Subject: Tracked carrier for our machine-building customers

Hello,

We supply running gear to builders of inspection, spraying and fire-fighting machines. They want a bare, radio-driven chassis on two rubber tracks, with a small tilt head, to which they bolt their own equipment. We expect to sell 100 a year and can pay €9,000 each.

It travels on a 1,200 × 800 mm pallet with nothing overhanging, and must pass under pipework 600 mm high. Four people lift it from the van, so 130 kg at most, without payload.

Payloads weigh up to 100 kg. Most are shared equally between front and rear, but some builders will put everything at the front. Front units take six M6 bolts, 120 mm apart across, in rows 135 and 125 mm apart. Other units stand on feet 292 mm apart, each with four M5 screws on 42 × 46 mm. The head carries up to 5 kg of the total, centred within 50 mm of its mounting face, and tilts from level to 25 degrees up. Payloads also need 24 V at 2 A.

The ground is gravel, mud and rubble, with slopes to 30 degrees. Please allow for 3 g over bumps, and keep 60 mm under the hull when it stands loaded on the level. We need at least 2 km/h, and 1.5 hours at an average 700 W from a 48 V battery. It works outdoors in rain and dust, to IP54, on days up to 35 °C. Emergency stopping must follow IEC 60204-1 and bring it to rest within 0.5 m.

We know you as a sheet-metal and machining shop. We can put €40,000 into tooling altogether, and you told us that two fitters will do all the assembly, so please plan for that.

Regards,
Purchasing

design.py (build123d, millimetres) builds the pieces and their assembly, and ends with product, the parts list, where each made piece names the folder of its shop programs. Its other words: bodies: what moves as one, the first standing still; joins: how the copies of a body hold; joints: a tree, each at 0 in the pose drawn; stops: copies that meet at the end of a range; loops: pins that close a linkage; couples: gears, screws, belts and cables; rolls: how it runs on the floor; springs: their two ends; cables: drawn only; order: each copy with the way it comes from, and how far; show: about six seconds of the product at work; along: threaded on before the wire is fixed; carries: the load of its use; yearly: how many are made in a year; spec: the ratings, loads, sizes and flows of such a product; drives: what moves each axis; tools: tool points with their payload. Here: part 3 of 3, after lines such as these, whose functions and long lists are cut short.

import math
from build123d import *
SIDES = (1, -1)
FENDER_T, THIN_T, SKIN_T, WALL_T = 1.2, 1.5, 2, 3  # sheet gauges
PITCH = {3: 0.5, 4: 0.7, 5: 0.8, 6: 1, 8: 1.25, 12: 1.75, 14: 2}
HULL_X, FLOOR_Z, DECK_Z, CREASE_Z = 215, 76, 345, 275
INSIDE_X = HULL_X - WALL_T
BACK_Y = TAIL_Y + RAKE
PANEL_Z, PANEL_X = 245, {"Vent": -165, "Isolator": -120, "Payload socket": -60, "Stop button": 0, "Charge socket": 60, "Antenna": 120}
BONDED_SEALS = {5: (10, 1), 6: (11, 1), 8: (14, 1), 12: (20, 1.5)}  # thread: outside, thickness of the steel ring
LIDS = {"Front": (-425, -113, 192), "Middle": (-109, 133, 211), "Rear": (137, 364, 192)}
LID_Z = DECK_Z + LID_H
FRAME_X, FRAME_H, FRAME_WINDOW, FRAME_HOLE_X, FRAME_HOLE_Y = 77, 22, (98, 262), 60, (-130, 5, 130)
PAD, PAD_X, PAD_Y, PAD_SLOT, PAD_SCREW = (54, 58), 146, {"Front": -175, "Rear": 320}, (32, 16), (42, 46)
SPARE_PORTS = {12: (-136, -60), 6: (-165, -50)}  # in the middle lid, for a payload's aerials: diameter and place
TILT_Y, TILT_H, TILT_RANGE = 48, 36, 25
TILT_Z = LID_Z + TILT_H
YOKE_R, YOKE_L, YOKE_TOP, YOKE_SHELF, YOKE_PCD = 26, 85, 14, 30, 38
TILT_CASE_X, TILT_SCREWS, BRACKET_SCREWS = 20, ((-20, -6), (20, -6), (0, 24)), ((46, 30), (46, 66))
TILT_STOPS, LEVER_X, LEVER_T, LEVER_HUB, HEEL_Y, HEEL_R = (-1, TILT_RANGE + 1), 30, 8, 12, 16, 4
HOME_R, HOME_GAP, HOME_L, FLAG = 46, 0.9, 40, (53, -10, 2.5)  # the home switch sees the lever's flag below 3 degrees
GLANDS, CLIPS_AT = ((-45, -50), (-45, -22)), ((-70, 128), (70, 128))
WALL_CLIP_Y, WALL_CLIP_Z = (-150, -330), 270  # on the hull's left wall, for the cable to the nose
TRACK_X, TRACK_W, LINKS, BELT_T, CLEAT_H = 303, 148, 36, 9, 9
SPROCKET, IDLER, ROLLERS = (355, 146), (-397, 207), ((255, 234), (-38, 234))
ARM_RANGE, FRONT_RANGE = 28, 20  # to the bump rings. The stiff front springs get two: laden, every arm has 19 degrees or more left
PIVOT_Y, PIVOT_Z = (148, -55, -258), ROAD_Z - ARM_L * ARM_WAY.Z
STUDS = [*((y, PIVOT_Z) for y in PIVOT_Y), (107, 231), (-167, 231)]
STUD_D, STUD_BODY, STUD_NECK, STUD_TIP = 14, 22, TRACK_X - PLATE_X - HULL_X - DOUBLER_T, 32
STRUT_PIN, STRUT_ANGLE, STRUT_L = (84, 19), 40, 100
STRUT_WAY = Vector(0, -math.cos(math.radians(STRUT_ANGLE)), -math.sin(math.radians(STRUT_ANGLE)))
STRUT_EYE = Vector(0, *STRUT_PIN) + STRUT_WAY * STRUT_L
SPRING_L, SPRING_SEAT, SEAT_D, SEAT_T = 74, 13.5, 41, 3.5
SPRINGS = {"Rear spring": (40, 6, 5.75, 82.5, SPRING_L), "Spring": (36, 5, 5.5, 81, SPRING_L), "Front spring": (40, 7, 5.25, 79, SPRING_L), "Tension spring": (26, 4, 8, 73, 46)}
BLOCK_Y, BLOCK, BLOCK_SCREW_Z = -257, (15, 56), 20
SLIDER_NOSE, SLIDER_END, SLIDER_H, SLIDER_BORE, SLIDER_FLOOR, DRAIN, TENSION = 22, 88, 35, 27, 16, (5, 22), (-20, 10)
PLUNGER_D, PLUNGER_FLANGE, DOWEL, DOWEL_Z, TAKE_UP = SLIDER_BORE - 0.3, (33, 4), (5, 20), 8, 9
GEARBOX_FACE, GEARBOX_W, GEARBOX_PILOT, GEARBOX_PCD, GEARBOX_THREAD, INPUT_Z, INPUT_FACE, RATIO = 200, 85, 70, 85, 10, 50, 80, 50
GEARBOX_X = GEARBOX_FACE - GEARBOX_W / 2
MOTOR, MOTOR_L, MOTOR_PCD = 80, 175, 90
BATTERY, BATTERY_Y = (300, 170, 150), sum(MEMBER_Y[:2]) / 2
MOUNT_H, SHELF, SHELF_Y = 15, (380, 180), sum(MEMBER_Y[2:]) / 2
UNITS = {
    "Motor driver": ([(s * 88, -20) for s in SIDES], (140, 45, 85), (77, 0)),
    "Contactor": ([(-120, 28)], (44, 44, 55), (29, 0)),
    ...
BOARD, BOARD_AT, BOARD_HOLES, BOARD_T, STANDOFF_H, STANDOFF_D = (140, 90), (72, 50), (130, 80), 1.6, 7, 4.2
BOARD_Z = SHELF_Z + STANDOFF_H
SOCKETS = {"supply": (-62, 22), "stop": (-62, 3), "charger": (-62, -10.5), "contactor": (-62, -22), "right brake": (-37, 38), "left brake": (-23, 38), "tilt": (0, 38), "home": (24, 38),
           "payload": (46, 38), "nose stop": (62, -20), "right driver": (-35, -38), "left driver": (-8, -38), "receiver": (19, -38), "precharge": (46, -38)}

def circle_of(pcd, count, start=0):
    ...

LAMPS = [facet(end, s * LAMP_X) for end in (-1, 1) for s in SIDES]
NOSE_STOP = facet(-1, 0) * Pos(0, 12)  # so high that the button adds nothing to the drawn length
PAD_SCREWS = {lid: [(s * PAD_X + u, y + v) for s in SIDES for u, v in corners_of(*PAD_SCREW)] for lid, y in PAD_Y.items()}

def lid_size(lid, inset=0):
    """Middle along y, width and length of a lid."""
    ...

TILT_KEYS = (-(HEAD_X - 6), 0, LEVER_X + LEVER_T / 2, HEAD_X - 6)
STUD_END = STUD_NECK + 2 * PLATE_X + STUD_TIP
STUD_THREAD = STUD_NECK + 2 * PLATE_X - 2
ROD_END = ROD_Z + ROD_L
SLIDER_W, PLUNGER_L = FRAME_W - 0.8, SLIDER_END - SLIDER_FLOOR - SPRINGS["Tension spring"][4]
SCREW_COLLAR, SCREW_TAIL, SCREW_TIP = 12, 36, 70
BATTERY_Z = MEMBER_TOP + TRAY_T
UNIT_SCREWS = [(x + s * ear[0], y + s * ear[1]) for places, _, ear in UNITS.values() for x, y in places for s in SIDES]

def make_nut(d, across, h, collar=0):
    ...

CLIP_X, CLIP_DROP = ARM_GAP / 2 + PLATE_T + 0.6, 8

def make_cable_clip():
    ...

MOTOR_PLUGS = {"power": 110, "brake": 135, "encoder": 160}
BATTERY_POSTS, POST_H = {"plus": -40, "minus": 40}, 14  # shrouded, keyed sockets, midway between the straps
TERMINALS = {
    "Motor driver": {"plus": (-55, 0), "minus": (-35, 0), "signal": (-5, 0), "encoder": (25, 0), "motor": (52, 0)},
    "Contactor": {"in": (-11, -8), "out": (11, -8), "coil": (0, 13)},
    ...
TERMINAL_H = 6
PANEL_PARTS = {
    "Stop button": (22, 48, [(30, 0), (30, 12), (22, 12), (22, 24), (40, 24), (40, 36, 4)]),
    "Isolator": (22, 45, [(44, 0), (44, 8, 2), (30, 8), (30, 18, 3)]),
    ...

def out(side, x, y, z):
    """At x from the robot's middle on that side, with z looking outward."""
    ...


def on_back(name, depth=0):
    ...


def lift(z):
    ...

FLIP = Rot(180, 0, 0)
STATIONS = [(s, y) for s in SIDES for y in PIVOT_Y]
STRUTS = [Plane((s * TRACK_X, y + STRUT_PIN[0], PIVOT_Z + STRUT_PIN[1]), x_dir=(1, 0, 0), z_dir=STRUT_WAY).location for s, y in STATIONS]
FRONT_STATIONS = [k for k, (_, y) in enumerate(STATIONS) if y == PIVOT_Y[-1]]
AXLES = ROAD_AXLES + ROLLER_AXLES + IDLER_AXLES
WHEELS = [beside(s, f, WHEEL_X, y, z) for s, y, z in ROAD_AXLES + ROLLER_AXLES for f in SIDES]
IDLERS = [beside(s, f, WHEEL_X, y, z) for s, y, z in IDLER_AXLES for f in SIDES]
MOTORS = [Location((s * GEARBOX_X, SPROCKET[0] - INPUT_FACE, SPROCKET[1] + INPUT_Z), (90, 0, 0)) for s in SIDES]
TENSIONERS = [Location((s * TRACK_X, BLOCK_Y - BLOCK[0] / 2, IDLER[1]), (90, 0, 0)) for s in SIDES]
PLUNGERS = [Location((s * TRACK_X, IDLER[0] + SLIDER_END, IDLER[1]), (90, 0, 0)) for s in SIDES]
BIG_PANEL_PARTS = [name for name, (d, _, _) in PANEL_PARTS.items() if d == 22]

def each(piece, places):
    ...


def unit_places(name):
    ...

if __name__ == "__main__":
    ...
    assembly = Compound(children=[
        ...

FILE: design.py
        *each(make_nut(22, 27, 5), [on_back(name, SKIN_T) * FLIP for name in BIG_PANEL_PARTS] + [NOSE_STOP * lift(-SKIN_T) * FLIP]),  # Panel nut
        on_back("Antenna", SKIN_T) * FLIP * make_nut(12, 15, 4),  # Antenna nut-1
        on_back("Vent", SKIN_T) * FLIP * make_nut(12, 15, 4),  # Vent nut-1
        *each(make_cable_clip(), [Pos(x, y, DECK_Z - SKIN_T) for x, y in CLIPS_AT] + [out(1, INSIDE_X, y, WALL_CLIP_Z) for y in WALL_CLIP_Y]),  # Cable clip
    ])


# ---------------------------------------------------------------- product

GREEN, ZINC, BLACK = "#76875f paint", "zinc steel", "black plastic"
S235, S355, C45, FREE, ALU = "mild steel S235", "structural steel S355", "steel C45", "free-cutting steel 11SMnPb30", "aluminium 6061-T6"
MADE = [
    (S235, GREEN, ["Belly", "Deck", "Cross member", "Drive ring", "Front rim", "Middle rim", "Rear rim", "Weld boss", "Lid post", "Bezel", "Left fender", "Right fender",
                   "Fender rib", "Fender ring", "Fender frame", "Payload frame", "Front pad", "Rear pad", "Head shell", "Head side", "Head foot",
                   "Head cover", "Yoke", "Side plate A", "Side plate B", "Arm cheek"]),
    (S355, GREEN, ["Hull side", "Doubler", "Front lid", "Middle lid", "Rear lid", "Tilt boss", "Pivot tube", "Road axle"]),
    (S235, ZINC, ["Tilt bracket", "Nut ring"]),
    (S355, ZINC, ["Stop lever"]),
    (C45, ZINC, ["Frame stud", "Roller axle", "Idler axle", "Tension screw", "Tilt shaft"]),
    (FREE, ZINC, ["Tension plunger", "Sprocket sleeve"]),
    (FREE, GREEN, ["Tilt hub"]),
    (C45, "black paint", ["Sprocket hub"]),
    ("alloy steel 42CrMo4", "steel", ["Drive shaft"]),
    ("stainless steel 304", "stainless steel", ["Handle", "Seal sleeve"]),
    ("stainless steel 303", "stainless steel", ["Sleeve", "Strut pin"]),
    ("spring steel", "zinc steel", list(SPRINGS)),
    (ALU, "black anodised aluminium", ["Drive housing", "Tension block", "Idler slider", "Wheel hub", "Spring guide", "Spring eye", "Fork web"]),
    ("aluminium 5052-H32", "aluminium", ["Electronics plate", "Battery strap", "Battery tray"]),
    ("PA6-GF30", BLACK, ["Wheel", "Idler", "Sprocket"]),
    ("PA12", BLACK, ["Lamp well"]),
    ("acetal (POM)", BLACK, ["Strut spacer", "Eye spacer"]),
    ("foam", "black foam", ["Front gasket", "Middle gasket", "Rear gasket", "Strap pad"]),
    ("rubber NBR", "black rubber", ["Bump ring"]),
    ("rubber EPDM", "black rubber", ["Lamp gasket"]),
    ("FR4", "green", ["Controller board"]),
]
pieces = {name: {"folder": name.lower().replace(" ", "_"), "material": material, "finish": finish} for material, finish, names in MADE for name in names}


def thread(d, a, b, male=False, pitch=None):
    return {"male": male, "d": d, "pitch": pitch or PITCH[d], "from": list(a), "to": list(b)}


def bought(name, finish=ZINC, material="steel", grams=None, *threads):
    return {"bought": name, "finish": finish, "material": material, **({"grams": grams} if grams else {}), **({"threads": list(threads)} if threads else {})}


DARK, RUBBER = "blackened stainless steel", "black rubber"
# These screws are short, clamp plastic or rubber, or carry a turning load.
LOCKED = {name: f"{name}, thread lock" for name in (
    "Lever screw", "Lid screw", "Post screw", "Cover screw", "Head screw", "Gearmotor screw", "Yoke screw", "Stud bolt", "Pin screw", "Block screw", "Web screw",
    "Axle screw", "Hub screw", "Strap screw", "Mount screw", "Board screw", "Guide screw", "Housing screw", "Gearbox screw", "Motor screw", "Sprocket screw")}
LOCKED["Unit screw"] = "Unit screw, nylon patch"  # a liquid lock would crack the receiver's ABS case
LOCKED["Pad screw"] = "Pad screw, nylon patch"  # they come out for each payload
GEARBOX = "helical hypoid gearbox KM 050, 50:1, 130 N m, hollow shaft 25"
SERVO = "brushless servo motor 80 mm, 48 V 750 W 3000 rpm 2.4 N m, with 2500-line encoder and 24 V brake 3 N m"
TILT_MOTOR = "DC gear motor 24 V 15 W, 5 rpm 8 N m, self-locking, hollow shaft 12, IP65, with encoder and suppression"
for standard, finish, names in [
    ("ISO4762 M3x6", ZINC, ["Board screw"]), ("ISO4762 M5x8", ZINC, ["Head screw"]), ("ISO4762 M5x10", ZINC, ["Lid screw", "Gearmotor screw"]), ("ISO4762 M5x12", ZINC, ["Strap screw"]),
    ("ISO4762 M6x20", DARK, ["Housing screw", "Motor screw"]), ("ISO4026 M4x6", ZINC, ["Lever screw"]), ("ISO4762 M8x16", DARK, ["Axle screw"]),
    ("ISO4762 M8x35", DARK, ["Gearbox screw"]), ("ISO7380 M4x8", DARK, ["Cover screw", "Yoke screw"]), ("ISO7380 M4x10", ZINC, ["Unit screw"]), ("ISO7380 M5x8", ZINC, ["Mount screw"]),
    ("ISO7380 M5x10", ZINC, ["Post screw", "Pad screw"]), ("ISO4035 M8x1", ZINC, ["Switch nut"]), ("ISO7380 M6x12", ZINC, ["Block screw", "Web screw"]), ("ISO7380 M8x16", DARK, ["Hub screw"]),
    ("ISO7380 M8x30", DARK, ["Sprocket screw"]), ("ISO4017 M12x25", ZINC, ["Stud bolt"]), ("TAPPING 3.5x13", ZINC, ["Bezel screw"]),
    ("ISO7040 M14", ZINC, ["Stud nut"]), ("ISO7040 M12", ZINC, ["Tension locknut"]), ("ISO7089 M12", ZINC, ["Washer 12"]), ("ISO7089 M14", ZINC, ["Washer 14"]),
    ("DIN6799 9", DARK, ["E-clip"]), ("CLINCH M4", ZINC, ["Clinch nut 4"]), ("CLINCH M5", ZINC, ["Clinch nut 5"]), ("STANDOFF M3x10", ZINC, ["Standoff"]), ("GLAND M12", BLACK, ["Cable gland"]),
    ("ISO2338 5x20", "steel", ["Plunger dowel"]), ("ORING 125x2", RUBBER, ["Housing O-ring"]),
]:
    pieces |= {LOCKED.get(name, name): {"bought": standard, "finish": finish} for name in names}
for name, size, inner, outer in (("Wheel", 6202, 15, 30), ("Drive", 6205, 44, 84)):  # sealed both sides; catalogue masses
    pieces |= {f"{name} bearing inner": bought(f"BEARING {size}", "steel", "steel", inner), f"{name} bearing outer": bought(f"BEARING {size}", "blackened steel", "steel", outer)}
pieces |= {
    "Track": bought("endless rubber track 148 x 60 x 36, corded, two rows of drive lugs", RUBBER, "rubber", 4700),
    "Drive circlip": bought("internal circlip DIN 472 52 x 2", material="spring steel") | {"flexible": True},
    **{f"Bonded seal {d}": bought(f"bonded seal for M{d}, {outside} x {t}, steel ring with a self-centring NBR lip") for d, (outside, t) in BONDED_SEALS.items()},
    "Axle washer": bought("washer DIN 440 M8, 9 x 28 x 3"),
    "Hub washer": bought("shaft end washer 9 x 32 x 3", DARK),
    "Bearing spacer": bought("support washer DIN 988 S 15 x 21 x 1.5", "steel"),
    "Thrust washer": bought("shim washer DIN 988 20 x 28 x 1, stainless", "stainless steel", "stainless steel 304"),
    "Tilt shim": bought("shim washer DIN 988 20 x 28 x 0.5, stainless", "stainless steel", "stainless steel 304"),
    "Bush": bought("flanged bronze bush 20 x 23 x 20, self-lubricating", "bronze", "phosphor bronze"),
    "Upper bush": bought("polymer plain bush 14 x 16 x 20, dry running, 80 MPa", BLACK, "PA6-GF30"),
    "Lower bush": bought("polymer plain bush 12 x 14 x 20, dry running, 80 MPa", BLACK, "PA6-GF30"),
    "Slide bush": bought("flanged polymer plain bush 8 x 10 x 10, dry running, 80 MPa", BLACK, "PA6-GF30"),
    "Rebound washer": bought("polyurethane washer 8 x 13 x 2, 90 Shore A", RUBBER, "TPU"),
    LOCKED["Pin screw"]: bought("flanged button head screw ISO 7380-2 M6 x 12", DARK, "steel", None, thread(6, (0, 0, 0), (0, 0, -12), True)),
    LOCKED["Guide screw"]: bought("shoulder screw ISO 7379 8 x 40, M6", DARK, "steel", None, thread(6, (0, 0, ROD_END), (0, 0, ROD_END + 11), True)),
    "Eye pin": bought("clevis pin 12 x 54 with head, grooved for DIN 6799, stainless", "stainless steel", "stainless steel 303"),
    "Hub key": bought("parallel key DIN 6885 A 8 x 7 x 32", "steel"),
    "Gearbox key": bought("parallel key DIN 6885 A 8 x 7 x 56", "steel"),
    "Tilt key": bought("parallel key DIN 6885 A 4 x 4 x 20", "steel"),
    "Shaft seal": bought("radial shaft seal 32 x 52 x 7 NBR", RUBBER, "rubber NBR", 18),
    "Round grommet": bought("blind grommet 20 EPDM", RUBBER, "rubber EPDM"),
    **{f"Grommet {d}": bought(f"blind grommet {d} EPDM", RUBBER, "rubber EPDM") for d in SPARE_PORTS},
    "Oblong grommet": bought("blind grommet 28 x 12 EPDM", RUBBER, "rubber EPDM"),
    "Gearbox": bought(GEARBOX, "#4a6a94 paint", "aluminium", 2600,
                      *[thread(8, (s * GEARBOX_W / 2, y, z), (s * (GEARBOX_W / 2 - GEARBOX_THREAD), y, z)) for s in SIDES for y, z in circle_of(GEARBOX_PCD, 4, 45)],
                      *[thread(6, (x, -INPUT_FACE, INPUT_Z + z), (x, 14 - INPUT_FACE, INPUT_Z + z)) for x, z in circle_of(MOTOR_PCD, 4, 45)]),
    "Gearbox output": bought(GEARBOX, "steel", "steel", 950),
    "Gearbox input": bought(GEARBOX, "steel", "steel", 550),
    "Motor": bought(SERVO, "black paint", "aluminium", 2700),
    "Motor rotor": bought(SERVO, "steel", "steel", 900),
    "Tilt gearmotor": bought(TILT_MOTOR, "black paint", "aluminium", 480, *[thread(5, (TILT_CASE_X, y, z), (TILT_CASE_X - 10, y, z)) for y, z in TILT_SCREWS]),
    "Tilt gearmotor output": bought(TILT_MOTOR, "steel", "steel", 70),
    "Home switch": bought("inductive proximity switch M8 x 1, 2 mm, 5 V NPN, IP67", "chrome", "brass", 18, thread(8, (0, 0, 0), (0, 0, -32), True, 1)),
    "Battery": bought("lithium battery pack 48 V 30 Ah with BMS protection and thermistor, two handles, shrouded 120 A sockets", "#27406b plastic", "ABS", 9800),
    "Motor driver": bought("servo driver 48 V 30 A, 60 A peak, pulse and direction inputs 5 V, enable input, encoder input, quick-stop input 24 V with its own ramp", "black anodised aluminium", "aluminium", 550),
    "Contactor": bought("DC contactor 48 V 100 A, coil 24 V", BLACK, "PA6-GF30", 230),
    "Fuse holder": bought("MIDI fuse holder with fuse 58 V 60 A", BLACK, "PA6-GF30", 50),
    "Fuse block": bought("covered blade fuse block 58 V, three separate ways, fuses 7.5 A, 1 A and 15 A", BLACK, "PA6-GF30", 60),
    "Charge diode": bought("ideal diode module 80 V 20 A, potted", BLACK, "PA6-GF30", 25),
    "Converter": bought("DC-DC converter 48 V to 24 V 6 A, fused input", "aluminium", "aluminium", 280),
    "Negative post": bought("insulated terminal post M6 100 A", BLACK, "PA6-GF30", 35),
    "Receiver": bought("radio receiver 868 MHz 5 V, 9 channels, failsafe, switched stop output", BLACK, "ABS", 20),
    "Precharge resistor": bought("resistor 33 ohm 25 W in aluminium case", "gold", "aluminium", 20),
    "Rubber mount": bought("rubber mount 20 x 15, M5 male and female", RUBBER, "rubber NR", 14, thread(5, (0, 0, 0), (0, 0, -8), True), thread(5, (0, 0, MOUNT_H), (0, 0, MOUNT_H - 7))),
    "Cable clip": bought("self-adhesive flat cable clip 30 x 8", BLACK, "PA6"),
    "Stop button": bought("emergency stop button 22 mm, latching, NC 24 V 10 A, IP65", "#c0281e plastic", "PA6", 60, thread(22, (0, 0, 0), (0, 0, -12), True, 1.5)),
    "Isolator": bought("battery isolator switch 48 V 100 A, 22 mm, IP65", BLACK, "PA6", 120, thread(22, (0, 0, 0), (0, 0, -12), True, 1.5)),
    "Charge socket": bought("keyed charge socket 2 pole 60 V 15 A with cap and an NC contact that the plug opens, IP67", BLACK, "PA6", 40, thread(22, (0, 0, 0), (0, 0, -12), True, 1.5)),
    "Payload socket": bought("keyed socket 4 pole 60 V 5 A with cap, IP67", BLACK, "PA6", 25, thread(22, (0, 0, 0), (0, 0, -12), True, 1.5)),
    "Antenna": bought("puck antenna 868 MHz, M12 stud, IP67", BLACK, "ASA", 45, thread(12, (0, 0, 0), (0, 0, -9), True, 1.5)),
    "Vent": bought("membrane vent M12 x 1.5, IP67", BLACK, "PA6", 3, thread(12, (0, 0, 0), (0, 0, -9), True, 1.5)),
    "Panel nut": bought("panel nut M22 x 1.5", BLACK, "PA6", None, thread(22, (0, 0, 0), (0, 0, 5), False, 1.5)),
    **{f"{name} nut": bought("locknut M12 x 1.5", "brass", "brass", None, thread(12, (0, 0, 0), (0, 0, 4), False, 1.5)) for name in ("Antenna", "Vent", "Gland")},
}
pieces["Frame stud"]["threads"] = [thread(STUD_D, (0, 0, STUD_THREAD), (0, 0, STUD_END), True), thread(12, (0, 0, 0), (0, 0, 25))]
pieces["Tension screw"]["threads"] = [thread(12, (0, 0, SCREW_COLLAR + 5), (0, 0, SCREW_TIP), True), thread(12, (0, 0, -BLOCK[0]), (0, 0, -SCREW_TAIL), True)]
pieces["Tension plunger"]["threads"] = [thread(12, (0, 0, -PLUNGER_FLANGE[1]), (0, 0, PLUNGER_L))]


def nth(name, k, n=1):
    """The k-th set of n copies of a piece, counted from 0."""
    return [f"{LOCKED.get(name, name)}-{k * n + i + 1}" for i in range(n)]


def one(name, k=0):
    return nth(name, k)[0]


def every(name, n):
    return nth(name, 0, n)


def disc(k):
    """Wheel k of all 24."""
    return one("Wheel", k) if k < len(WHEELS) else one("Idler", k - len(WHEELS))


def axle_set(k):
    """What is clamped on both ends of axle k of all 12."""
    return [*nth("Wheel bearing inner", k, 4), *[c for name in ("Bearing spacer", "Axle washer", "Axle screw") for c in nth(name, k, 2)]]


def coil(k):
    """The spring of station k."""
    return one(list(SPRINGS)[k % 3], k // 3)


def bump_rings(k):
    """Those of station k, from the guide's end on."""
    return [one("Bump ring", len(STATIONS) + k // 3)] * (k in FRONT_STATIONS) + [one("Bump ring", k)]


X, Y, Z = Vector(1, 0, 0), Vector(0, 1, 0), Vector(0, 0, 1)
HAND = {1: "left", -1: "right"}
ARMS = [f"{HAND[s]} {place} arm" for s in SIDES for place in ("rear", "middle", "front")]
AXLE_NAMES = [a.replace("arm", "wheel") for a in ARMS] + [f"{HAND[s]} {place} roller" for s in SIDES for place in ("rear", "front")] + [f"{HAND[s]} idler" for s in SIDES]
CARRIERS = ARMS + ["hull"] * 4 + [f"{HAND[s]} slider" for s in SIDES]
TENSION_TURN = 360 / PITCH[12]

bodies = {"hull": [], "yoke": ["Yoke-1", "Tilt shaft-1", "Tilt gearmotor output-1", "Stop lever-1", one("Lever screw"), *every("Tilt key", len(TILT_KEYS)), *every("Tilt hub", 2), *every("Tilt shim", 2),
                               *every("Yoke screw", 8)]}
joints, stops, loops, couples, springs, drives = [], [], [], [], [], []


def joint(name, kind, on, at, axis=X, **more):
    joints.append({"name": name, "type": kind, "on": on, "moves": name, "at": list(at), "axis": list(axis), **more})


joint("yoke", "hinge", "hull", (0, TILT_Y, TILT_Z), range=list(TILT_STOPS))
stops += [{"joint": "yoke", "at": angle, "between": ["Stop lever-1", "Tilt bracket-1"]} for angle in TILT_STOPS]
drives.append({"joint": "yoke", "by": ["Tilt gearmotor-1", "Tilt gearmotor output-1"], "rated": 8, "peak": 14, "speed": 30})
for k, s in enumerate(SIDES):
    sprocket, motor, slider, nut, screw = (f"{HAND[s]} {part}" for part in ("sprocket", "motor", "slider", "tension plunger", "tension screw"))
    bodies[sprocket] = [*[one(n, k) for n in ("Drive shaft", "Seal sleeve", "Hub key", "Gearbox key", "Sprocket hub", "Sprocket", "Nut ring", "Hub washer", "Hub screw", "Gearbox output")],
                        *nth("Drive bearing inner", k, 2), *nth("Sprocket sleeve", k, 6), *nth("Sprocket screw", k, 6)]
    bodies[motor] = [one("Motor rotor", k), one("Gearbox input", k)]
    bodies[slider] = [*[one(n, k) for n in ("Idler slider", "Idler axle", "Plunger dowel", "Tension spring")], *axle_set(10 + k)]
    bodies[nut] = [one("Tension plunger", k)]
    bodies[screw] = [one("Tension screw", k), one("Tension locknut", k), one("Washer 12", k)]  # the locknut is eased to turn the screw and then tightened on the block
    joint(sprocket, "hinge", "hull", (s * TRACK_X, *SPROCKET))
    joint(motor, "hinge", "hull", MOTORS[k].position, Y)
    joint(screw, "hinge", "hull", TENSIONERS[k].position, Y, range=[t * TENSION_TURN for t in TENSION])
    joint(nut, "slide", "hull", PLUNGERS[k].position, -Y, range=list(TENSION))
    joint(slider, "slide", nut, PLUNGERS[k].position, -Y, range=[0, TAKE_UP], holds_by="load")  # the track holds it against its spring
    stops += [{"joint": nut, "at": t, "between": [one("Idler axle", k), one("Side plate A", k)]} for t in TENSION]
    stops += [{"joint": slider, "at": t, "between": [one(name, k), one("Tension plunger", k)]} for t, name in ((0, "Idler slider"), (TAKE_UP, "Plunger dowel"))]
    springs.append({"copy": one("Tension spring", k), "from": [slider, [s * TRACK_X, IDLER[0] + SLIDER_FLOOR, IDLER[1]]], "to": [nut, list(PLUNGERS[k].position - Y * PLUNGER_L)]})
    couples += [{"follows": motor, "drive": sprocket, "ratio": RATIO, "between": [one("Gearbox input", k), one("Gearbox output", k)], "unit": True},
                {"follows": nut, "drive": screw, "ratio": 1 / TENSION_TURN, "between": [one("Tension plunger", k), one("Tension screw", k)]}]
    # 2.4 N m x 50 x 0.92 = 110 N m; the gearbox bears 130, or 90 with the service factor of a reversing drive. The driver is set to 27 A at most, which gives the peak.
    # 213 kg on a slope of 30 degrees ask 70 N m, and turning on the spot 44. At 700 W, 185 W stay in the hull and warm it by 20 K at most.
    drives.append({"joint": sprocket, "by": [one("Motor", k), one("Motor rotor", k)], "rated": 90, "peak": 150, "speed": 360, "brake": True})
for k, ((s, y), arm) in enumerate(zip(STATIONS, ARMS)):
    guide, plunger, pin = arm.replace("arm", "guide"), arm.replace("arm", "plunger"), STRUTS[k].position
    top = FRONT_RANGE if k in FRONT_STATIONS else ARM_RANGE
    stroke = STRUT_L - (Vector(0, *STRUT_PIN) - STRUT_EYE.rotate(Axis.X, top)).length
    bodies[arm] = [*[c for n in ("Arm cheek", "Bush") for c in nth(n, k, 2)], one("Pivot tube", k), one("Road axle", k), *axle_set(k)]
    bodies[guide] = [*[one(n, k) for n in ("Spring guide", "Upper bush", "Slide bush")], coil(k)]
    bodies[plunger] = [*[one(n, k) for n in ("Guide screw", "Spring eye", "Lower bush", "Rebound washer", "Eye pin", "E-clip")], *nth("Eye spacer", k, 2), *bump_rings(k)]
    joint(arm, "hinge", "hull", (s * TRACK_X, y, PIVOT_Z), range=[0, top], holds_by="load")
    joint(plunger, "hinge", arm, pin + STRUT_WAY * STRUT_L)
    joint(guide, "slide", plunger, pin, STRUT_WAY, range=[0, stroke])
    loops.append({"between": [guide, "hull"], "at": list(pin), "axis": list(X)})
    springs.append({"copy": coil(k), "from": [guide, list(pin + STRUT_WAY * SPRING_SEAT)], "to": [plunger, list(pin + STRUT_WAY * (SPRING_SEAT + SPRING_L))]})
    stops += [{"joint": arm, "at": 0, "between": [one("Rebound washer", k), one("Slide bush", k)]},
              {"joint": arm, "at": top, "between": [bump_rings(k)[0], one("Spring guide", k)]}]
joins = []
for k, at in enumerate(WHEELS + IDLERS):
    s, wheel, hub, rings = AXLES[k // 2][0], disc(k), one("Wheel hub", k), nth("Wheel bearing outer", k, 2)
    name, side = f"{AXLE_NAMES[k // 2]} {'outside' if SIDES[k % 2] == s else 'inside'}", SIDES.index(s)
    bodies[name] = [wheel, hub, *rings]
    joint(name, "hinge", CARRIERS[k // 2], at.position)
    couples.append({"follows": name, "drive": f"{HAND[s]} sprocket", "between": [wheel, one("Sprocket", side)], "belt": one("Track", side)})
    joins += [[wheel, hub, "overmould"], *[[ring, hub, "press"] for ring in rings]]

# MIG welds. These run unbroken all round, and are tested for leaks before coating: the hull, its rims, and every blind boss, those of the pads in the lids too
SEAL_WELDS = [("Hull side", 2, ["Belly-1"]), ("Hull side", 2, ["Deck-1"]), ("Deck", 1, ["Belly-1"]), ("Drive ring", 2, every("Hull side", 2)), ("Doubler", 10, every("Hull side", 2)),
              ("Weld boss", 32, [*[f"{lid} rim-{k}" for lid in PAD_Y for k in (1, 2, 1, 2)], *[c for c in every("Cross member", 4) for _ in SIDES], *[f"{lid} lid-1" for lid in PAD_Y for _ in PAD_SCREWS[lid]]]),
              *[weld for lid in LIDS for weld in ((f"{lid} rim", 2, ["Deck-1"]), (f"{lid} rim", 1, [f"{lid} rim-2"]))], ("Handle", 4, ["Deck-1"])]
# These seal nothing: they run all round on the arms, and are stitched on sheet
WELDS = [("Cross member", 4, ["Belly-1"]), ("Drive ring", 2, ["Belly-1"]),
         ("Left fender", 1, ["Hull side-1"]), ("Right fender", 1, ["Hull side-2"]), ("Fender rib", 10, ["Left fender-1", "Right fender-1"]),
         ("Lid post", 4, ["Deck-1"]), ("Fender ring", 2, ["Left fender-1", "Right fender-1"]),
         ("Fender frame", 2, ["Left fender-1", "Right fender-1"]), ("Payload frame", 1, ["Front lid-1"]), ("Front pad", 2, ["Front lid-1"]), ("Rear pad", 2, ["Rear lid-1"]),
         ("Head side", 2, ["Head shell-1"]), ("Head foot", 2, every("Head side", 2)), ("Tilt boss", 2, every("Head side", 2)),
         ("Arm cheek", 12, every("Pivot tube", 6)), ("Arm cheek", 12, every("Road axle", 6))]
PRESSES = [("Bush", 14, [c for c in every("Pivot tube", 6) for _ in SIDES] + every("Tilt boss", 2)), ("Idler axle", 2, every("Idler slider", 2)), ("Plunger dowel", 2, every("Idler slider", 2)),
           ("Upper bush", 6, every("Spring guide", 6)), ("Slide bush", 6, every("Spring guide", 6)), ("Lower bush", 6, every("Spring eye", 6)),
           ("Sprocket sleeve", 12, every("Sprocket", 2)), ("Drive bearing inner", 4, every("Drive shaft", 2)), ("Shaft seal", 2, every("Drive housing", 2)), ("Standoff", 4, ["Electronics plate-1"]),
           ("Clinch nut 4", 4 + len(UNIT_SCREWS), ["Head shell-1"] * 4 + ["Electronics plate-1"] * len(UNIT_SCREWS)), ("Clinch nut 5", 2, ["Tilt bracket-1"])]
SNAPS = [("Drive circlip", 2, every("Drive housing", 2)), ("E-clip", 6, every("Eye pin", 6)), ("Round grommet", 3, ["Front lid-1"]), ("Oblong grommet", 2, ["Rear lid-1"]),
         *[(f"Grommet {d}", 1, ["Middle lid-1"]) for d in SPARE_PORTS]]
# Foam and clips are self-adhesive; retaining compound keeps water out from under the seal's sleeve.
GLUED = [*[(f"{lid} gasket", 1, [f"{lid} lid-1"]) for lid in LIDS], ("Strap pad", 2, every("Battery strap", 2)), ("Cable clip", 4, ["Deck-1", "Hull side-1"]), ("Seal sleeve", 2, every("Drive shaft", 2))]
for how, table in (("weld", SEAL_WELDS + WELDS), ("press", PRESSES), ("snap", SNAPS), ("glue", GLUED)):
    joins += [[one(name, k), onto[k * len(onto) // n], how] for name, n, onto in table for k in range(n)]


def put(copies, way=None, travel=30, path=None):
    copies = [copies] if isinstance(copies, str) else list(copies)
    if path:
        return {"put": copies, "path": [list(move) for move in path]}
    return {"put": copies, "from": list(way), "travel": travel} if way is not None else {"put": copies}


def group(name, *steps):
    return {"group": name, "steps": list(steps)}


def both_sides(name, travel, n=1, first=0):
    return [put(nth(name, first + k, n), X * s, travel) for k, s in enumerate(SIDES)]


def fit_wheel(k):
    way, bearings = X * SIDES[k % 2], [[one(f"Wheel bearing {ring}", 2 * k + i) for ring in ("inner", "outer")] for i in (0, 1)]
    wheel = group(f"wheel {k + 1}", put(one("Wheel hub", k)), put(disc(k), way, 30), put(bearings[0], -way, 15), put(one("Bearing spacer", k), way, 22), put(bearings[1], way, 20))
    return [wheel, put(f"@wheel {k + 1}", way, 30), put(one("Axle washer", k), way, 10), put(one("Axle screw", k), way, 20)]


def build_arm(k):
    s, pin = STATIONS[k][0], X * STATIONS[k][0]
    strut = group(f"strut {k + 1}", put(one("Spring guide", k)), *[put(one(n, k), -STRUT_WAY, t) for n, t in (("Slide bush", 68), ("Rebound washer", 58), ("Guide screw", 106))],
                  *[put(c, STRUT_WAY, 30) for c in bump_rings(k)], put(coil(k), STRUT_WAY, 80), put(one("Spring eye", k), STRUT_WAY, 15), put([one("Upper bush", k), one("Lower bush", k)], X, 25))
    return group(f"arm {k + 1}", put([one("Pivot tube", k), one("Road axle", k)]), *[put(c, X * f, 42) for c, f in zip(nth("Arm cheek", k, 2), SIDES)],
                 *[put(c, X * f, 25) for c, f in zip(nth("Bush", k, 2), SIDES)], strut, put(f"@strut {k + 1}", -STRUT_WAY, 60), put(nth("Eye spacer", k, 2), STRUT_WAY, 40),
                 put(one("Eye pin", k), pin, 65), put(one("E-clip", k), -Z * s, 15), put(one("Strut pin", k), -pin, 50), *[put(c, X * f, 25) for c, f in zip(nth("Strut spacer", k, 2), SIDES)])


def side_axles(k):
    return [*range(3 * k, 3 * k + 3), 6 + 2 * k, 7 + 2 * k, 10 + k]

def build_frame(k, s):
    """One side's track frame, built on its five studs with its inner wheels, and then bolted to the hull from inside."""
    way, stations = X * s, range(3 * k, 3 * k + 3)
    inner, outer = [one(f"Side plate {ab}", k) for ab in "BA"[::s]]
    tensioner = group(f"tensioner {k + 1}", put(one("Idler slider", k)), put(one("Idler axle", k), way, 95), put(one("Tension spring", k), Y, 75), put(one("Tension plunger", k), Y, 30),
                      put(one("Plunger dowel", k), X, 25), put(one("Tension screw", k), Y, 35), put(one("Tension block", k), Y, 40), put(one("Washer 12", k), Y, 25), put(one("Tension locknut", k), Y, 22))
    steps = [put(inner), put(nth("Frame stud", k, 5), -way, 105), put(nth("Sleeve", k, 5), way, 100), put([one("Thrust washer", 2 * n + 1 - k) for n in stations], way, 100),
             put(nth("Roller axle", k, 2), way, 35), tensioner, put(f"@tensioner {k + 1}", way, 95)]
    for n in stations:
        steps += [build_arm(n), put(f"@arm {n + 1}", way, 130)]
    steps += [put(one("Fork web", k), way, 30), put(nth("Web screw", 2 * k, 2), -way, 15), put([one("Thrust washer", 2 * n + k) for n in stations], way, 40),
              put(outer, way, 40), put(nth("Washer 14", k, 5), way, 35), put(nth("Stud nut", k, 5), way, 32), put(nth("Web screw", 2 * k + 1, 2), way, 15)]
    for i, f in enumerate(SIDES):
        steps += [put([one("Pin screw", 2 * n + i) for n in stations] + nth("Block screw", 2 * k + i, 2), X * f, 15)]
    steps += [step for n in side_axles(k) for step in fit_wheel(2 * n + 1 - k)]
    return [group(f"frame {k + 1}", *steps), put(f"@frame {k + 1}", way, 30),
            *[put(one(name, 5 * k + n), path=[-way * 50, -Y * y, Z * 250]) for n, (y, _) in enumerate(STUDS) for name in ("Bonded seal 12", "Stud bolt")]]


def fit_track(k, s):
    """Track and sprocket go on together; the outer wheels then keep the track on."""
    way = X * s
    sprocket = group(f"sprocket {k + 1}", put(one("Sprocket", k)), put(nth("Sprocket sleeve", k, 6), way, 20), put(one("Sprocket hub", k), way, 40),
                     put(one("Nut ring", k), -way, 25), put(nth("Sprocket screw", k, 6), way, 35))
    return [group(f"track {k + 1}", put(one("Track", k)), sprocket, put(f"@sprocket {k + 1}", path=[-Y * 160, way * 120])), put(f"@track {k + 1}", way, 170),
            put(one("Hub washer", k), way, 15), put(one("Hub screw", k), way, 20), *[step for n in side_axles(k) for step in fit_wheel(2 * n + k)]]


def build_drive(k, s):
    """A motor goes in and out by the rear hatch alone, with the electronics in place."""
    way, key = X * s, -Z * s
    rings = [[one(f"Drive bearing {ring}", 2 * k + i) for ring in ("inner", "outer")] for i in (0, 1)]
    shaft = group(f"shaft {k + 1}", put(one("Drive shaft", k)), put(rings[0], -way, 115), put(rings[1], way, 70))
    cartridge = group(f"cartridge {k + 1}", put(one("Drive housing", k)), shaft, put(f"@shaft {k + 1}", way, 165), put(one("Drive circlip", k), way, 55),
                      put(one("Seal sleeve", k), way, 55), put(one("Shaft seal", k), way, 50), put([one("Hub key", k), one("Gearbox key", k)], key, 15), put(one("Housing O-ring", k), -way, 105))
    gearbox = [one(n, k) for n in ("Gearbox", "Gearbox output", "Gearbox input")]
    return [cartridge, put(f"@cartridge {k + 1}", way, 230), put(nth("Bonded seal 6", k, 6), way, 15), put(nth("Housing screw", k, 6), way, 25),
            put(gearbox, path=[-way * 100, -Y * 75, Z * 300]), put(nth("Bonded seal 8", k, 4), way, 15), put(nth("Gearbox screw", k, 4), way, 40),
            put([one("Motor", k), one("Motor rotor", k)], path=[-Y * 38, -way * GEARBOX_X, Y * 84, Z * 250]),
            put(nth("Motor screw", k, 4), path=[-Y * 200, Z * 230])]


def fit_lamp(k):
    way = Plane(LAMPS[k]).z_dir
    return [group(f"lamp {k + 1}", put(one("Lamp well", k)), put(one("Lamp gasket", k), way, 10)),
            put(f"@lamp {k + 1}", path=[-way * 10, Vector(-0.2 * LAMPS[k].position.X, -110 * way.Y, 0), Z * 120]), put(one("Bezel", k), way, 10), put(nth("Bezel screw", k, 4), way, 18)]


head = group("head", put("Head shell-1"), *both_sides("Head side", 10), *[put(one("Tilt boss", k), -X * s, 10) for k, s in enumerate(SIDES)], put(every("Head foot", 2), -Z, 15),
             put(every("Clinch nut 4", 4), -Y, 8), *both_sides("Bush", 25, first=12),
             group("tilt drive", put("Tilt bracket-1"), put(every("Clinch nut 5", 2), Z, 8), put(["Tilt gearmotor-1", "Tilt gearmotor output-1"], -X, 10), put(every("Gearmotor screw", 3), X, 15),
                   group("home switch", put("Home switch-1"), put("Switch nut-2", X, 16)), put("@home switch", -X, 15), put("Switch nut-1", X, 10), put("Stop lever-1", Z, 30)),
             put("@tilt drive", -Z, 95), group("tilt shaft", put("Tilt shaft-1"), put(every("Tilt key", len(TILT_KEYS)), -Z, 10)), put("@tilt shaft", X, 215),
             *[step for k, s in enumerate(SIDES) for step in (group(f"tilt hub {k + 1}", put(one("Tilt hub", k)), put(one("Tilt shim", k), -X * s, 25)), put(f"@tilt hub {k + 1}", X * s, 30))],
             put(one("Lever screw"), Y, 50),
             put("Head cover-1", Y, 10), put(every("Cover screw", 4), Y, 12), put("Yoke-1", Y, 70), *both_sides("Yoke screw", 12, 4))
order = [
    put("Belly-1"), *both_sides("Hull side", 10), *both_sides("Doubler", 10, 5), put(every("Cross member", 4), Z, 270), put(nth("Weld boss", 1, 8), Z, 20),
    *[put(one("Drive ring", k), -X * s, 20) for k, s in enumerate(SIDES)], group("deck", put("Deck-1"), put(every("Handle", 4), Z, 20)), put("@deck", Z, 80),
    *[put(one(f"{lid} rim", k), Z, 25) for lid in LIDS for k in (0, 1)], *both_sides("Weld boss", 18, 2), *both_sides("Weld boss", 18, 2, 2), put(every("Lid post", 4), Z, 25),
    *[step for k, s in enumerate(SIDES) for step in (
        group(f"fender {k + 1}", put(f"{HAND[s].title()} fender-1"), put(nth("Fender rib", k, 5), -Z, 35), put([one("Fender ring", k), one("Fender frame", k)], Z, 15)),
        put(f"@fender {k + 1}", X * s, 20))],
    *[step for k in range(4) for step in fit_lamp(k)],
    *[step for k, s in enumerate(SIDES) for build in (build_frame, build_drive, fit_track) for step in build(k, s)],
    put([f"{name}-1" for name in PANEL_X], Y, 55), put([*every("Panel nut", len(BIG_PANEL_PARTS)), "Antenna nut-1", "Vent nut-1"], path=[-Y * 60, Z * 30, -Y * 80, Z * 190]),
    put("Stop button-2", Plane(NOSE_STOP).z_dir, 55), put(one("Panel nut", len(BIG_PANEL_PARTS)), path=[-Plane(NOSE_STOP).z_dir * 70, Z * 120]),
    put(every("Cable clip", 2), path=[-Z * 10, Y * 60, Z * 60]), put(nth("Cable clip", 1, 2), path=[-X * 45, Z * 150]),
    put(every("Rubber mount", 4), Z, 280),
    group("electronics", put("Electronics plate-1"), put(every("Clinch nut 4", 4 + len(UNIT_SCREWS))[4:] + every("Standoff", 4), -Z, 15),
          put([c for name, (places, _, _) in UNITS.items() for c in every(name, len(places))], Z, 15), put(every("Unit screw", len(UNIT_SCREWS)), Z, 14),
          put("Controller board-1", Z, 15), put(every("Board screw", 4), Z, 10)),
    put("@electronics", Z, 260), put(every("Mount screw", 4), Z, 12),
    put("Battery tray-1", Z, 280), put("Battery-1", Z, 280),
    *[step for k in (0, 1) for step in (group(f"strap {k + 1}", put(one("Battery strap", k)), put(one("Strap pad", k), -Z, 160)), put(f"@strap {k + 1}", Z, 280))], put(every("Strap screw", 4), Z, 14),
    group("front lid", put("Front lid-1"), put(nth("Weld boss", 2, 8), -Z, 30), put(["Payload frame-1", *every("Front pad", 2)], Z, 25), put("Front gasket-1", -Z, 30),
          put(every("Round grommet", 3), -Z, 30), put(nth("Pad screw", 0, 8), Z, 14)),
    group("rear lid", put("Rear lid-1"), put(nth("Weld boss", 3, 8), -Z, 30), put(every("Rear pad", 2), Z, 10), put("Rear gasket-1", -Z, 30),
          put(every("Oblong grommet", 2), -Z, 30), put(nth("Pad screw", 1, 8), Z, 14)),
    group("middle lid", put("Middle lid-1"), put("Middle gasket-1", -Z, 30), put(every("Cable gland", 2), Z, 12), put(every("Gland nut", 2), -Z, 25), head, put("@head", Z, 30),
          put(every("Bonded seal 5", 10)[4:], -Z, 12), put(every("Head screw", 6), -Z, 25), put([f"Grommet {d}-1" for d in SPARE_PORTS], -Z, 30)),
    *[put(f"@{lid.lower()} lid", Z, 60) for lid in LIDS], *[put(nth("Lid screw", 2 * n + k, 2), path=[X * s * 35, Z * 60]) for n in (0, 1) for k, s in enumerate(SIDES)],
    put(every("Bonded seal 5", 4), Z, 10), put(every("Post screw", 4), Z, 14),
]


# ---------------------------------------------------------------- cables

def cable(d, colour, *corners):
    """A cable along straight runs, with bends of 3.5 diameters."""
    p = [Vector(c) for c in corners]
    ways = [(b - a).normalized() for a, b in zip(p, p[1:])]
    through = [(p[0], ways[0])]
    for q, a, b in zip(p[1:], ways, ways[1:]):
        back = 3.5 * d * math.tan(math.radians(a.get_angle(b)) / 2)
        through += [(q - a * back, a), (q + b * back, b)]
    return {"d": d, "finish": f"{colour} rubber", "through": [["hull", list(q), list(way)] for q, way in through + [(p[-1], ways[-1])]]}


def arch(d, colour, a, b, z, *by):
    """From one upright terminal to another, across at the height z, and round other cables by the points given."""
    return cable(d, colour, a, (a.X, a.Y, z), *[(x, y, z) for x, y in by], (b.X, b.Y, z), b)


def to_back(d, colour, a, z, clip, dx, name, aside=0):
    """From an upright terminal, across at the height z, through a clip under the deck at dx from its middle, and down to a part on the back."""
    held = Vector(*CLIPS_AT[clip], DECK_Z - SKIN_T - CLIP_DROP) + X * dx
    end = Vector(PANEL_X[name] + aside, BACK_Y - PANEL_PARTS[name][1], PANEL_Z)
    return cable(d, colour, a, (a.X, a.Y, z), (held.X, held.Y - 75, z), held - Y * 30, held + Y * 30, end - Y * 50, end)


def to_nose(d, colour, a):
    """From an upright terminal to the hull's left wall, through the clips there, and to the stop button on the nose."""
    x, z, length = INSIDE_X - CLIP_DROP, WALL_CLIP_Z, PANEL_PARTS["Stop button"][1]
    before, end = [(NOSE_STOP * Pos(0, 0, -deep)).position for deep in (length + 50, length)]
    return cable(d, colour, a, (a.X, a.Y, z), (x, a.Y - 70, z), (x, before.Y, z), before, end)


def to_head(d, name, k, z, *end):
    """From the board, in a loop at the height z that lets the middle lid be lifted and unplugged, and up through a gland to its end."""
    a, (x, y) = socket(name), GLANDS[k]
    return cable(d, "grey", a, (a.X, a.Y, z), (100, y + 45, z), (90, y - 45, z + 20), (x + 45, y - 45, z + 45), (x, y, LID_Z - 40), (x, y, end[0][2]), *end)


def terminal(unit, name, k=0, shift=(0, 0)):
    return (unit_places(unit)[k] * Pos(*TERMINALS[unit][name], UNITS[unit][1][2] + TERMINAL_H)).position + Vector(*shift)


def socket(name):
    return Vector(*BOARD_AT, BOARD_Z + BOARD_T) + Vector(*SOCKETS[name])


def post(name):
    return Vector(BATTERY_POSTS[name], BATTERY_Y, BATTERY_Z + BATTERY[2] + POST_H)


def plug(name, k):
    return (MOTORS[k] * Pos(0, MOTOR / 2 + 8, MOTOR_PLUGS[name])).position


# Rails
#   48 V, 60 A: battery > fuse > isolator > contactor > both motor drivers, and back by the negative post; 6 mm2, as are the links to fuse block and resistor
#   48 V, 7.5 A: isolator > fuse block > converter, 1.5 mm2; and > the board's relay > precharge resistor > the drivers, 1 mm2
#   48 V, 1 A: the drivers' side of the contactor > fuse block > the board, 1 mm2. The board closes the contactor once this reads 90% of the pack, and gives up after 2 s.
#   54.6 V, 15 A: charge socket > diode > fuse block > main fuse > battery, 2.5 mm2. It charges with the isolator off, and the diode keeps the socket dead.
#   24 V, 6 A: converter > controller board > its stop relay > contactor coil, precharge relay, the drivers' enable, both brakes and the tilt bridge.
#     Both stop buttons, the charge socket's contact and a small relay held by the receiver's stop line lie in series in that relay's feed, so nothing drives with the
#     charger in. The same loop holds the drivers' quick-stop inputs. When it opens, the drivers ramp the motors to rest in 0.75 s by themselves, and the board then
#     drops the coils; the relay cuts them all after 0.9 to 3 s, whatever the processor does (IEC 60204-1, stop category 1).
#     The receiver drops its stop line on the radio's stop switch, or when the link is lost.
#   24 V, 2 A: a 3 A fuse on the board > payload socket.  5 V, 0.5 A: regulator on the board > processor, receiver, tilt encoder and home switch
# Loads and sensors
#   each track motor: its driver, 3 x 4 mm2; its encoder: the same driver, screened 8-core; its brake: a switch on the board, 2-core
#   each driver's pulse, direction, fault, enable and quick stop: the board, 7-core.  tilt gearmotor and encoder: the board's bridge, 6-core through a gland; home switch: 3-core through the other
#   both stop buttons, and the charge socket's contact: the board, 2-core each.  payload socket: 24 V and a serial line from the board, 4-core
#   receiver: the board, 6-core, with a line each for drive, steer, tilt and stop, on a JST PH plug (the drivers' leads have JST XH); its antenna: coaxial
cables = [
    arch(6, "red", post("plus"), terminal("Fuse holder", "in"), 288),
    to_back(6, "red", terminal("Fuse holder", "out", shift=(-3.2, 0)), 290, 0, -3, "Isolator", 5),
    to_back(6, "red", terminal("Contactor", "in", shift=(0, -3.2)), 284, 0, -10, "Isolator", -5),
    arch(6, "black", post("minus"), terminal("Negative post", "stud", shift=(0, -4.6)), 288),
    arch(6, "red", terminal("Contactor", "in", shift=(0, 3.2)), terminal("Fuse block", "branch in"), 222),
    arch(6, "red", terminal("Contactor", "out", shift=(-3.6, 0)), terminal("Fuse block", "sense in"), 206),
    arch(6, "red", terminal("Motor driver", "plus", 1, (0, -3.2)), terminal("Precharge resistor", "bus"), 230),
    arch(6, "red", terminal("Fuse holder", "out", shift=(3.2, 0)), terminal("Fuse block", "pack"), 262),
    arch(3.5, "red", terminal("Charge diode", "out"), terminal("Fuse block", "charge"), 175),
    to_back(3.5, "red", terminal("Charge diode", "in"), 250, 1, -2, "Charge socket", -4),
    to_back(3.5, "black", terminal("Negative post", "stud", shift=(1.5, 5)), 280, 1, 4, "Charge socket", 4),
    to_back(3.5, "yellow", socket("charger"), 295, 1, -6.5, "Charge socket", -8),
    arch(3, "red", terminal("Fuse block", "branch", shift=(0, -2)), terminal("Converter", "plus"), 170),
    arch(3, "black", terminal("Negative post", "stud", shift=(-2, 4.5)), terminal("Converter", "minus"), 218),
    arch(2.5, "red", terminal("Fuse block", "branch", shift=(0, 2)), socket("precharge") + X * 6, 195, (-10, 70), (85, 35)),
    arch(2.5, "red", socket("precharge") - X * 2, terminal("Precharge resistor", "relay"), 205, (70, -48)),
    arch(2.5, "red", terminal("Fuse block", "sense"), socket("precharge") - X * 6, 188, (-10, 70), (85, 35)),
    arch(4.5, "grey", terminal("Converter", "out"), socket("supply"), 178),
    arch(3.5, "grey", socket("contactor"), terminal("Contactor", "coil"), 205),
    to_back(4.5, "yellow", socket("stop"), 305, 1, -12, "Stop button"),
    to_nose(4.5, "yellow", socket("nose stop")),
    to_back(4.5, "grey", socket("payload"), 240, 0, 8, "Payload socket"),
    arch(3.5, "grey", terminal("Receiver", "signal"), socket("receiver"), 218),
    to_back(2.5, "black", terminal("Receiver", "antenna"), 290, 1, 10, "Antenna"),
    to_head(5, "tilt", 0, 265, (-15, GLANDS[0][1], TILT_Z + 17)),
    to_head(4, "home", 1, 277, (GLANDS[1][0], TILT_Y, TILT_Z + HOME_R), (LEVER_X - HOME_GAP - HOME_L, TILT_Y, TILT_Z + HOME_R)),
]
for k, s in enumerate(SIDES):
    cables += [
        arch(6, "red", terminal("Contactor", "out", shift=(1.8, 3.2 * s)), terminal("Motor driver", "plus", k, (0, 3.2)), 244 + 6 * s),
        arch(6, "black", terminal("Negative post", "stud", shift=(4.5 * s, -0.5)), terminal("Motor driver", "minus", k), 244 - 12 * s),
        arch(5, "grey", socket(f"{HAND[s]} driver"), terminal("Motor driver", "signal", k), 226),
        arch(10, "orange", terminal("Motor driver", "motor", k), plug("power", k), 305),
        arch(6, "green", terminal("Motor driver", "encoder", k), plug("encoder", k), 272, (s * 113, 45)),
        arch(4, "grey", socket(f"{HAND[s]} brake"), plug("brake", k), 285),
    ]

SPROCKETS = [f"{HAND[s]} sprocket" for s in SIDES]
product = {
    "name": "Rubber track robot chassis",
    "yearly": 100,
    "pieces": pieces,
    "bodies": bodies,
    "joins": joins,
    "joints": joints,
    "stops": stops,
    "loops": loops,
    "couples": couples,
    "springs": springs,
    "drives": drives,
    # The 100 kg lie on frame and rear pads, half on each: it then stands on 37 degrees. The frame alone bears them too, but it is ahead of the wheels, and then 13 degrees
    # or 0.23 g tip it onto the tracks' noses: so every stop is a ramp of 0.1 g, and the brakes close at rest. A loss of power still closes them at speed.
    "tools": [{"on": "Payload frame-1", "at": [FRAME_HOLE_X, lid_size("Front")[0], LID_Z + FRAME_H], "payload_kg": 50},
              {"on": "Rear lid-1", "at": [0, PAD_Y["Rear"], LID_Z], "payload_kg": 50},
              {"on": "Yoke-1", "at": [0, TILT_Y + YOKE_L, TILT_Z], "payload_kg": 5}],
    "carries": [{"on": ["Payload frame-1", "Rear lid-1"], "newtons": 1000}, {"on": ["Payload frame-1"], "newtons": 1000}],
    "cables": cables,
    "order": order,
    "rolls": {"along": list(-Y), "wheels": [[name, one("Sprocket", k)] for k, name in enumerate(SPROCKETS)]},
    "show": [
        {"move": {"roll": 400}, "seconds": 1, "steady": True},
        *[{"move": {"roll": 600 + 200 * n, **{arm: FRONT_RANGE * (k % 3 == 2 - n) for k, arm in enumerate(ARMS)}}, "seconds": 0.5, "steady": True} for n in range(4)],
        {"move": {"yoke": TILT_RANGE}, "seconds": 1},
        {"move": {"yoke": 0, "roll": 0}, "seconds": 2.2},
    ],
    "spec": {"size": [764, 1000, 501], "grams": 113000, "volts": 48, "watts": 700, "run_hours": 1.5, "ip": 54, "use": "vehicle, outdoor"},
}
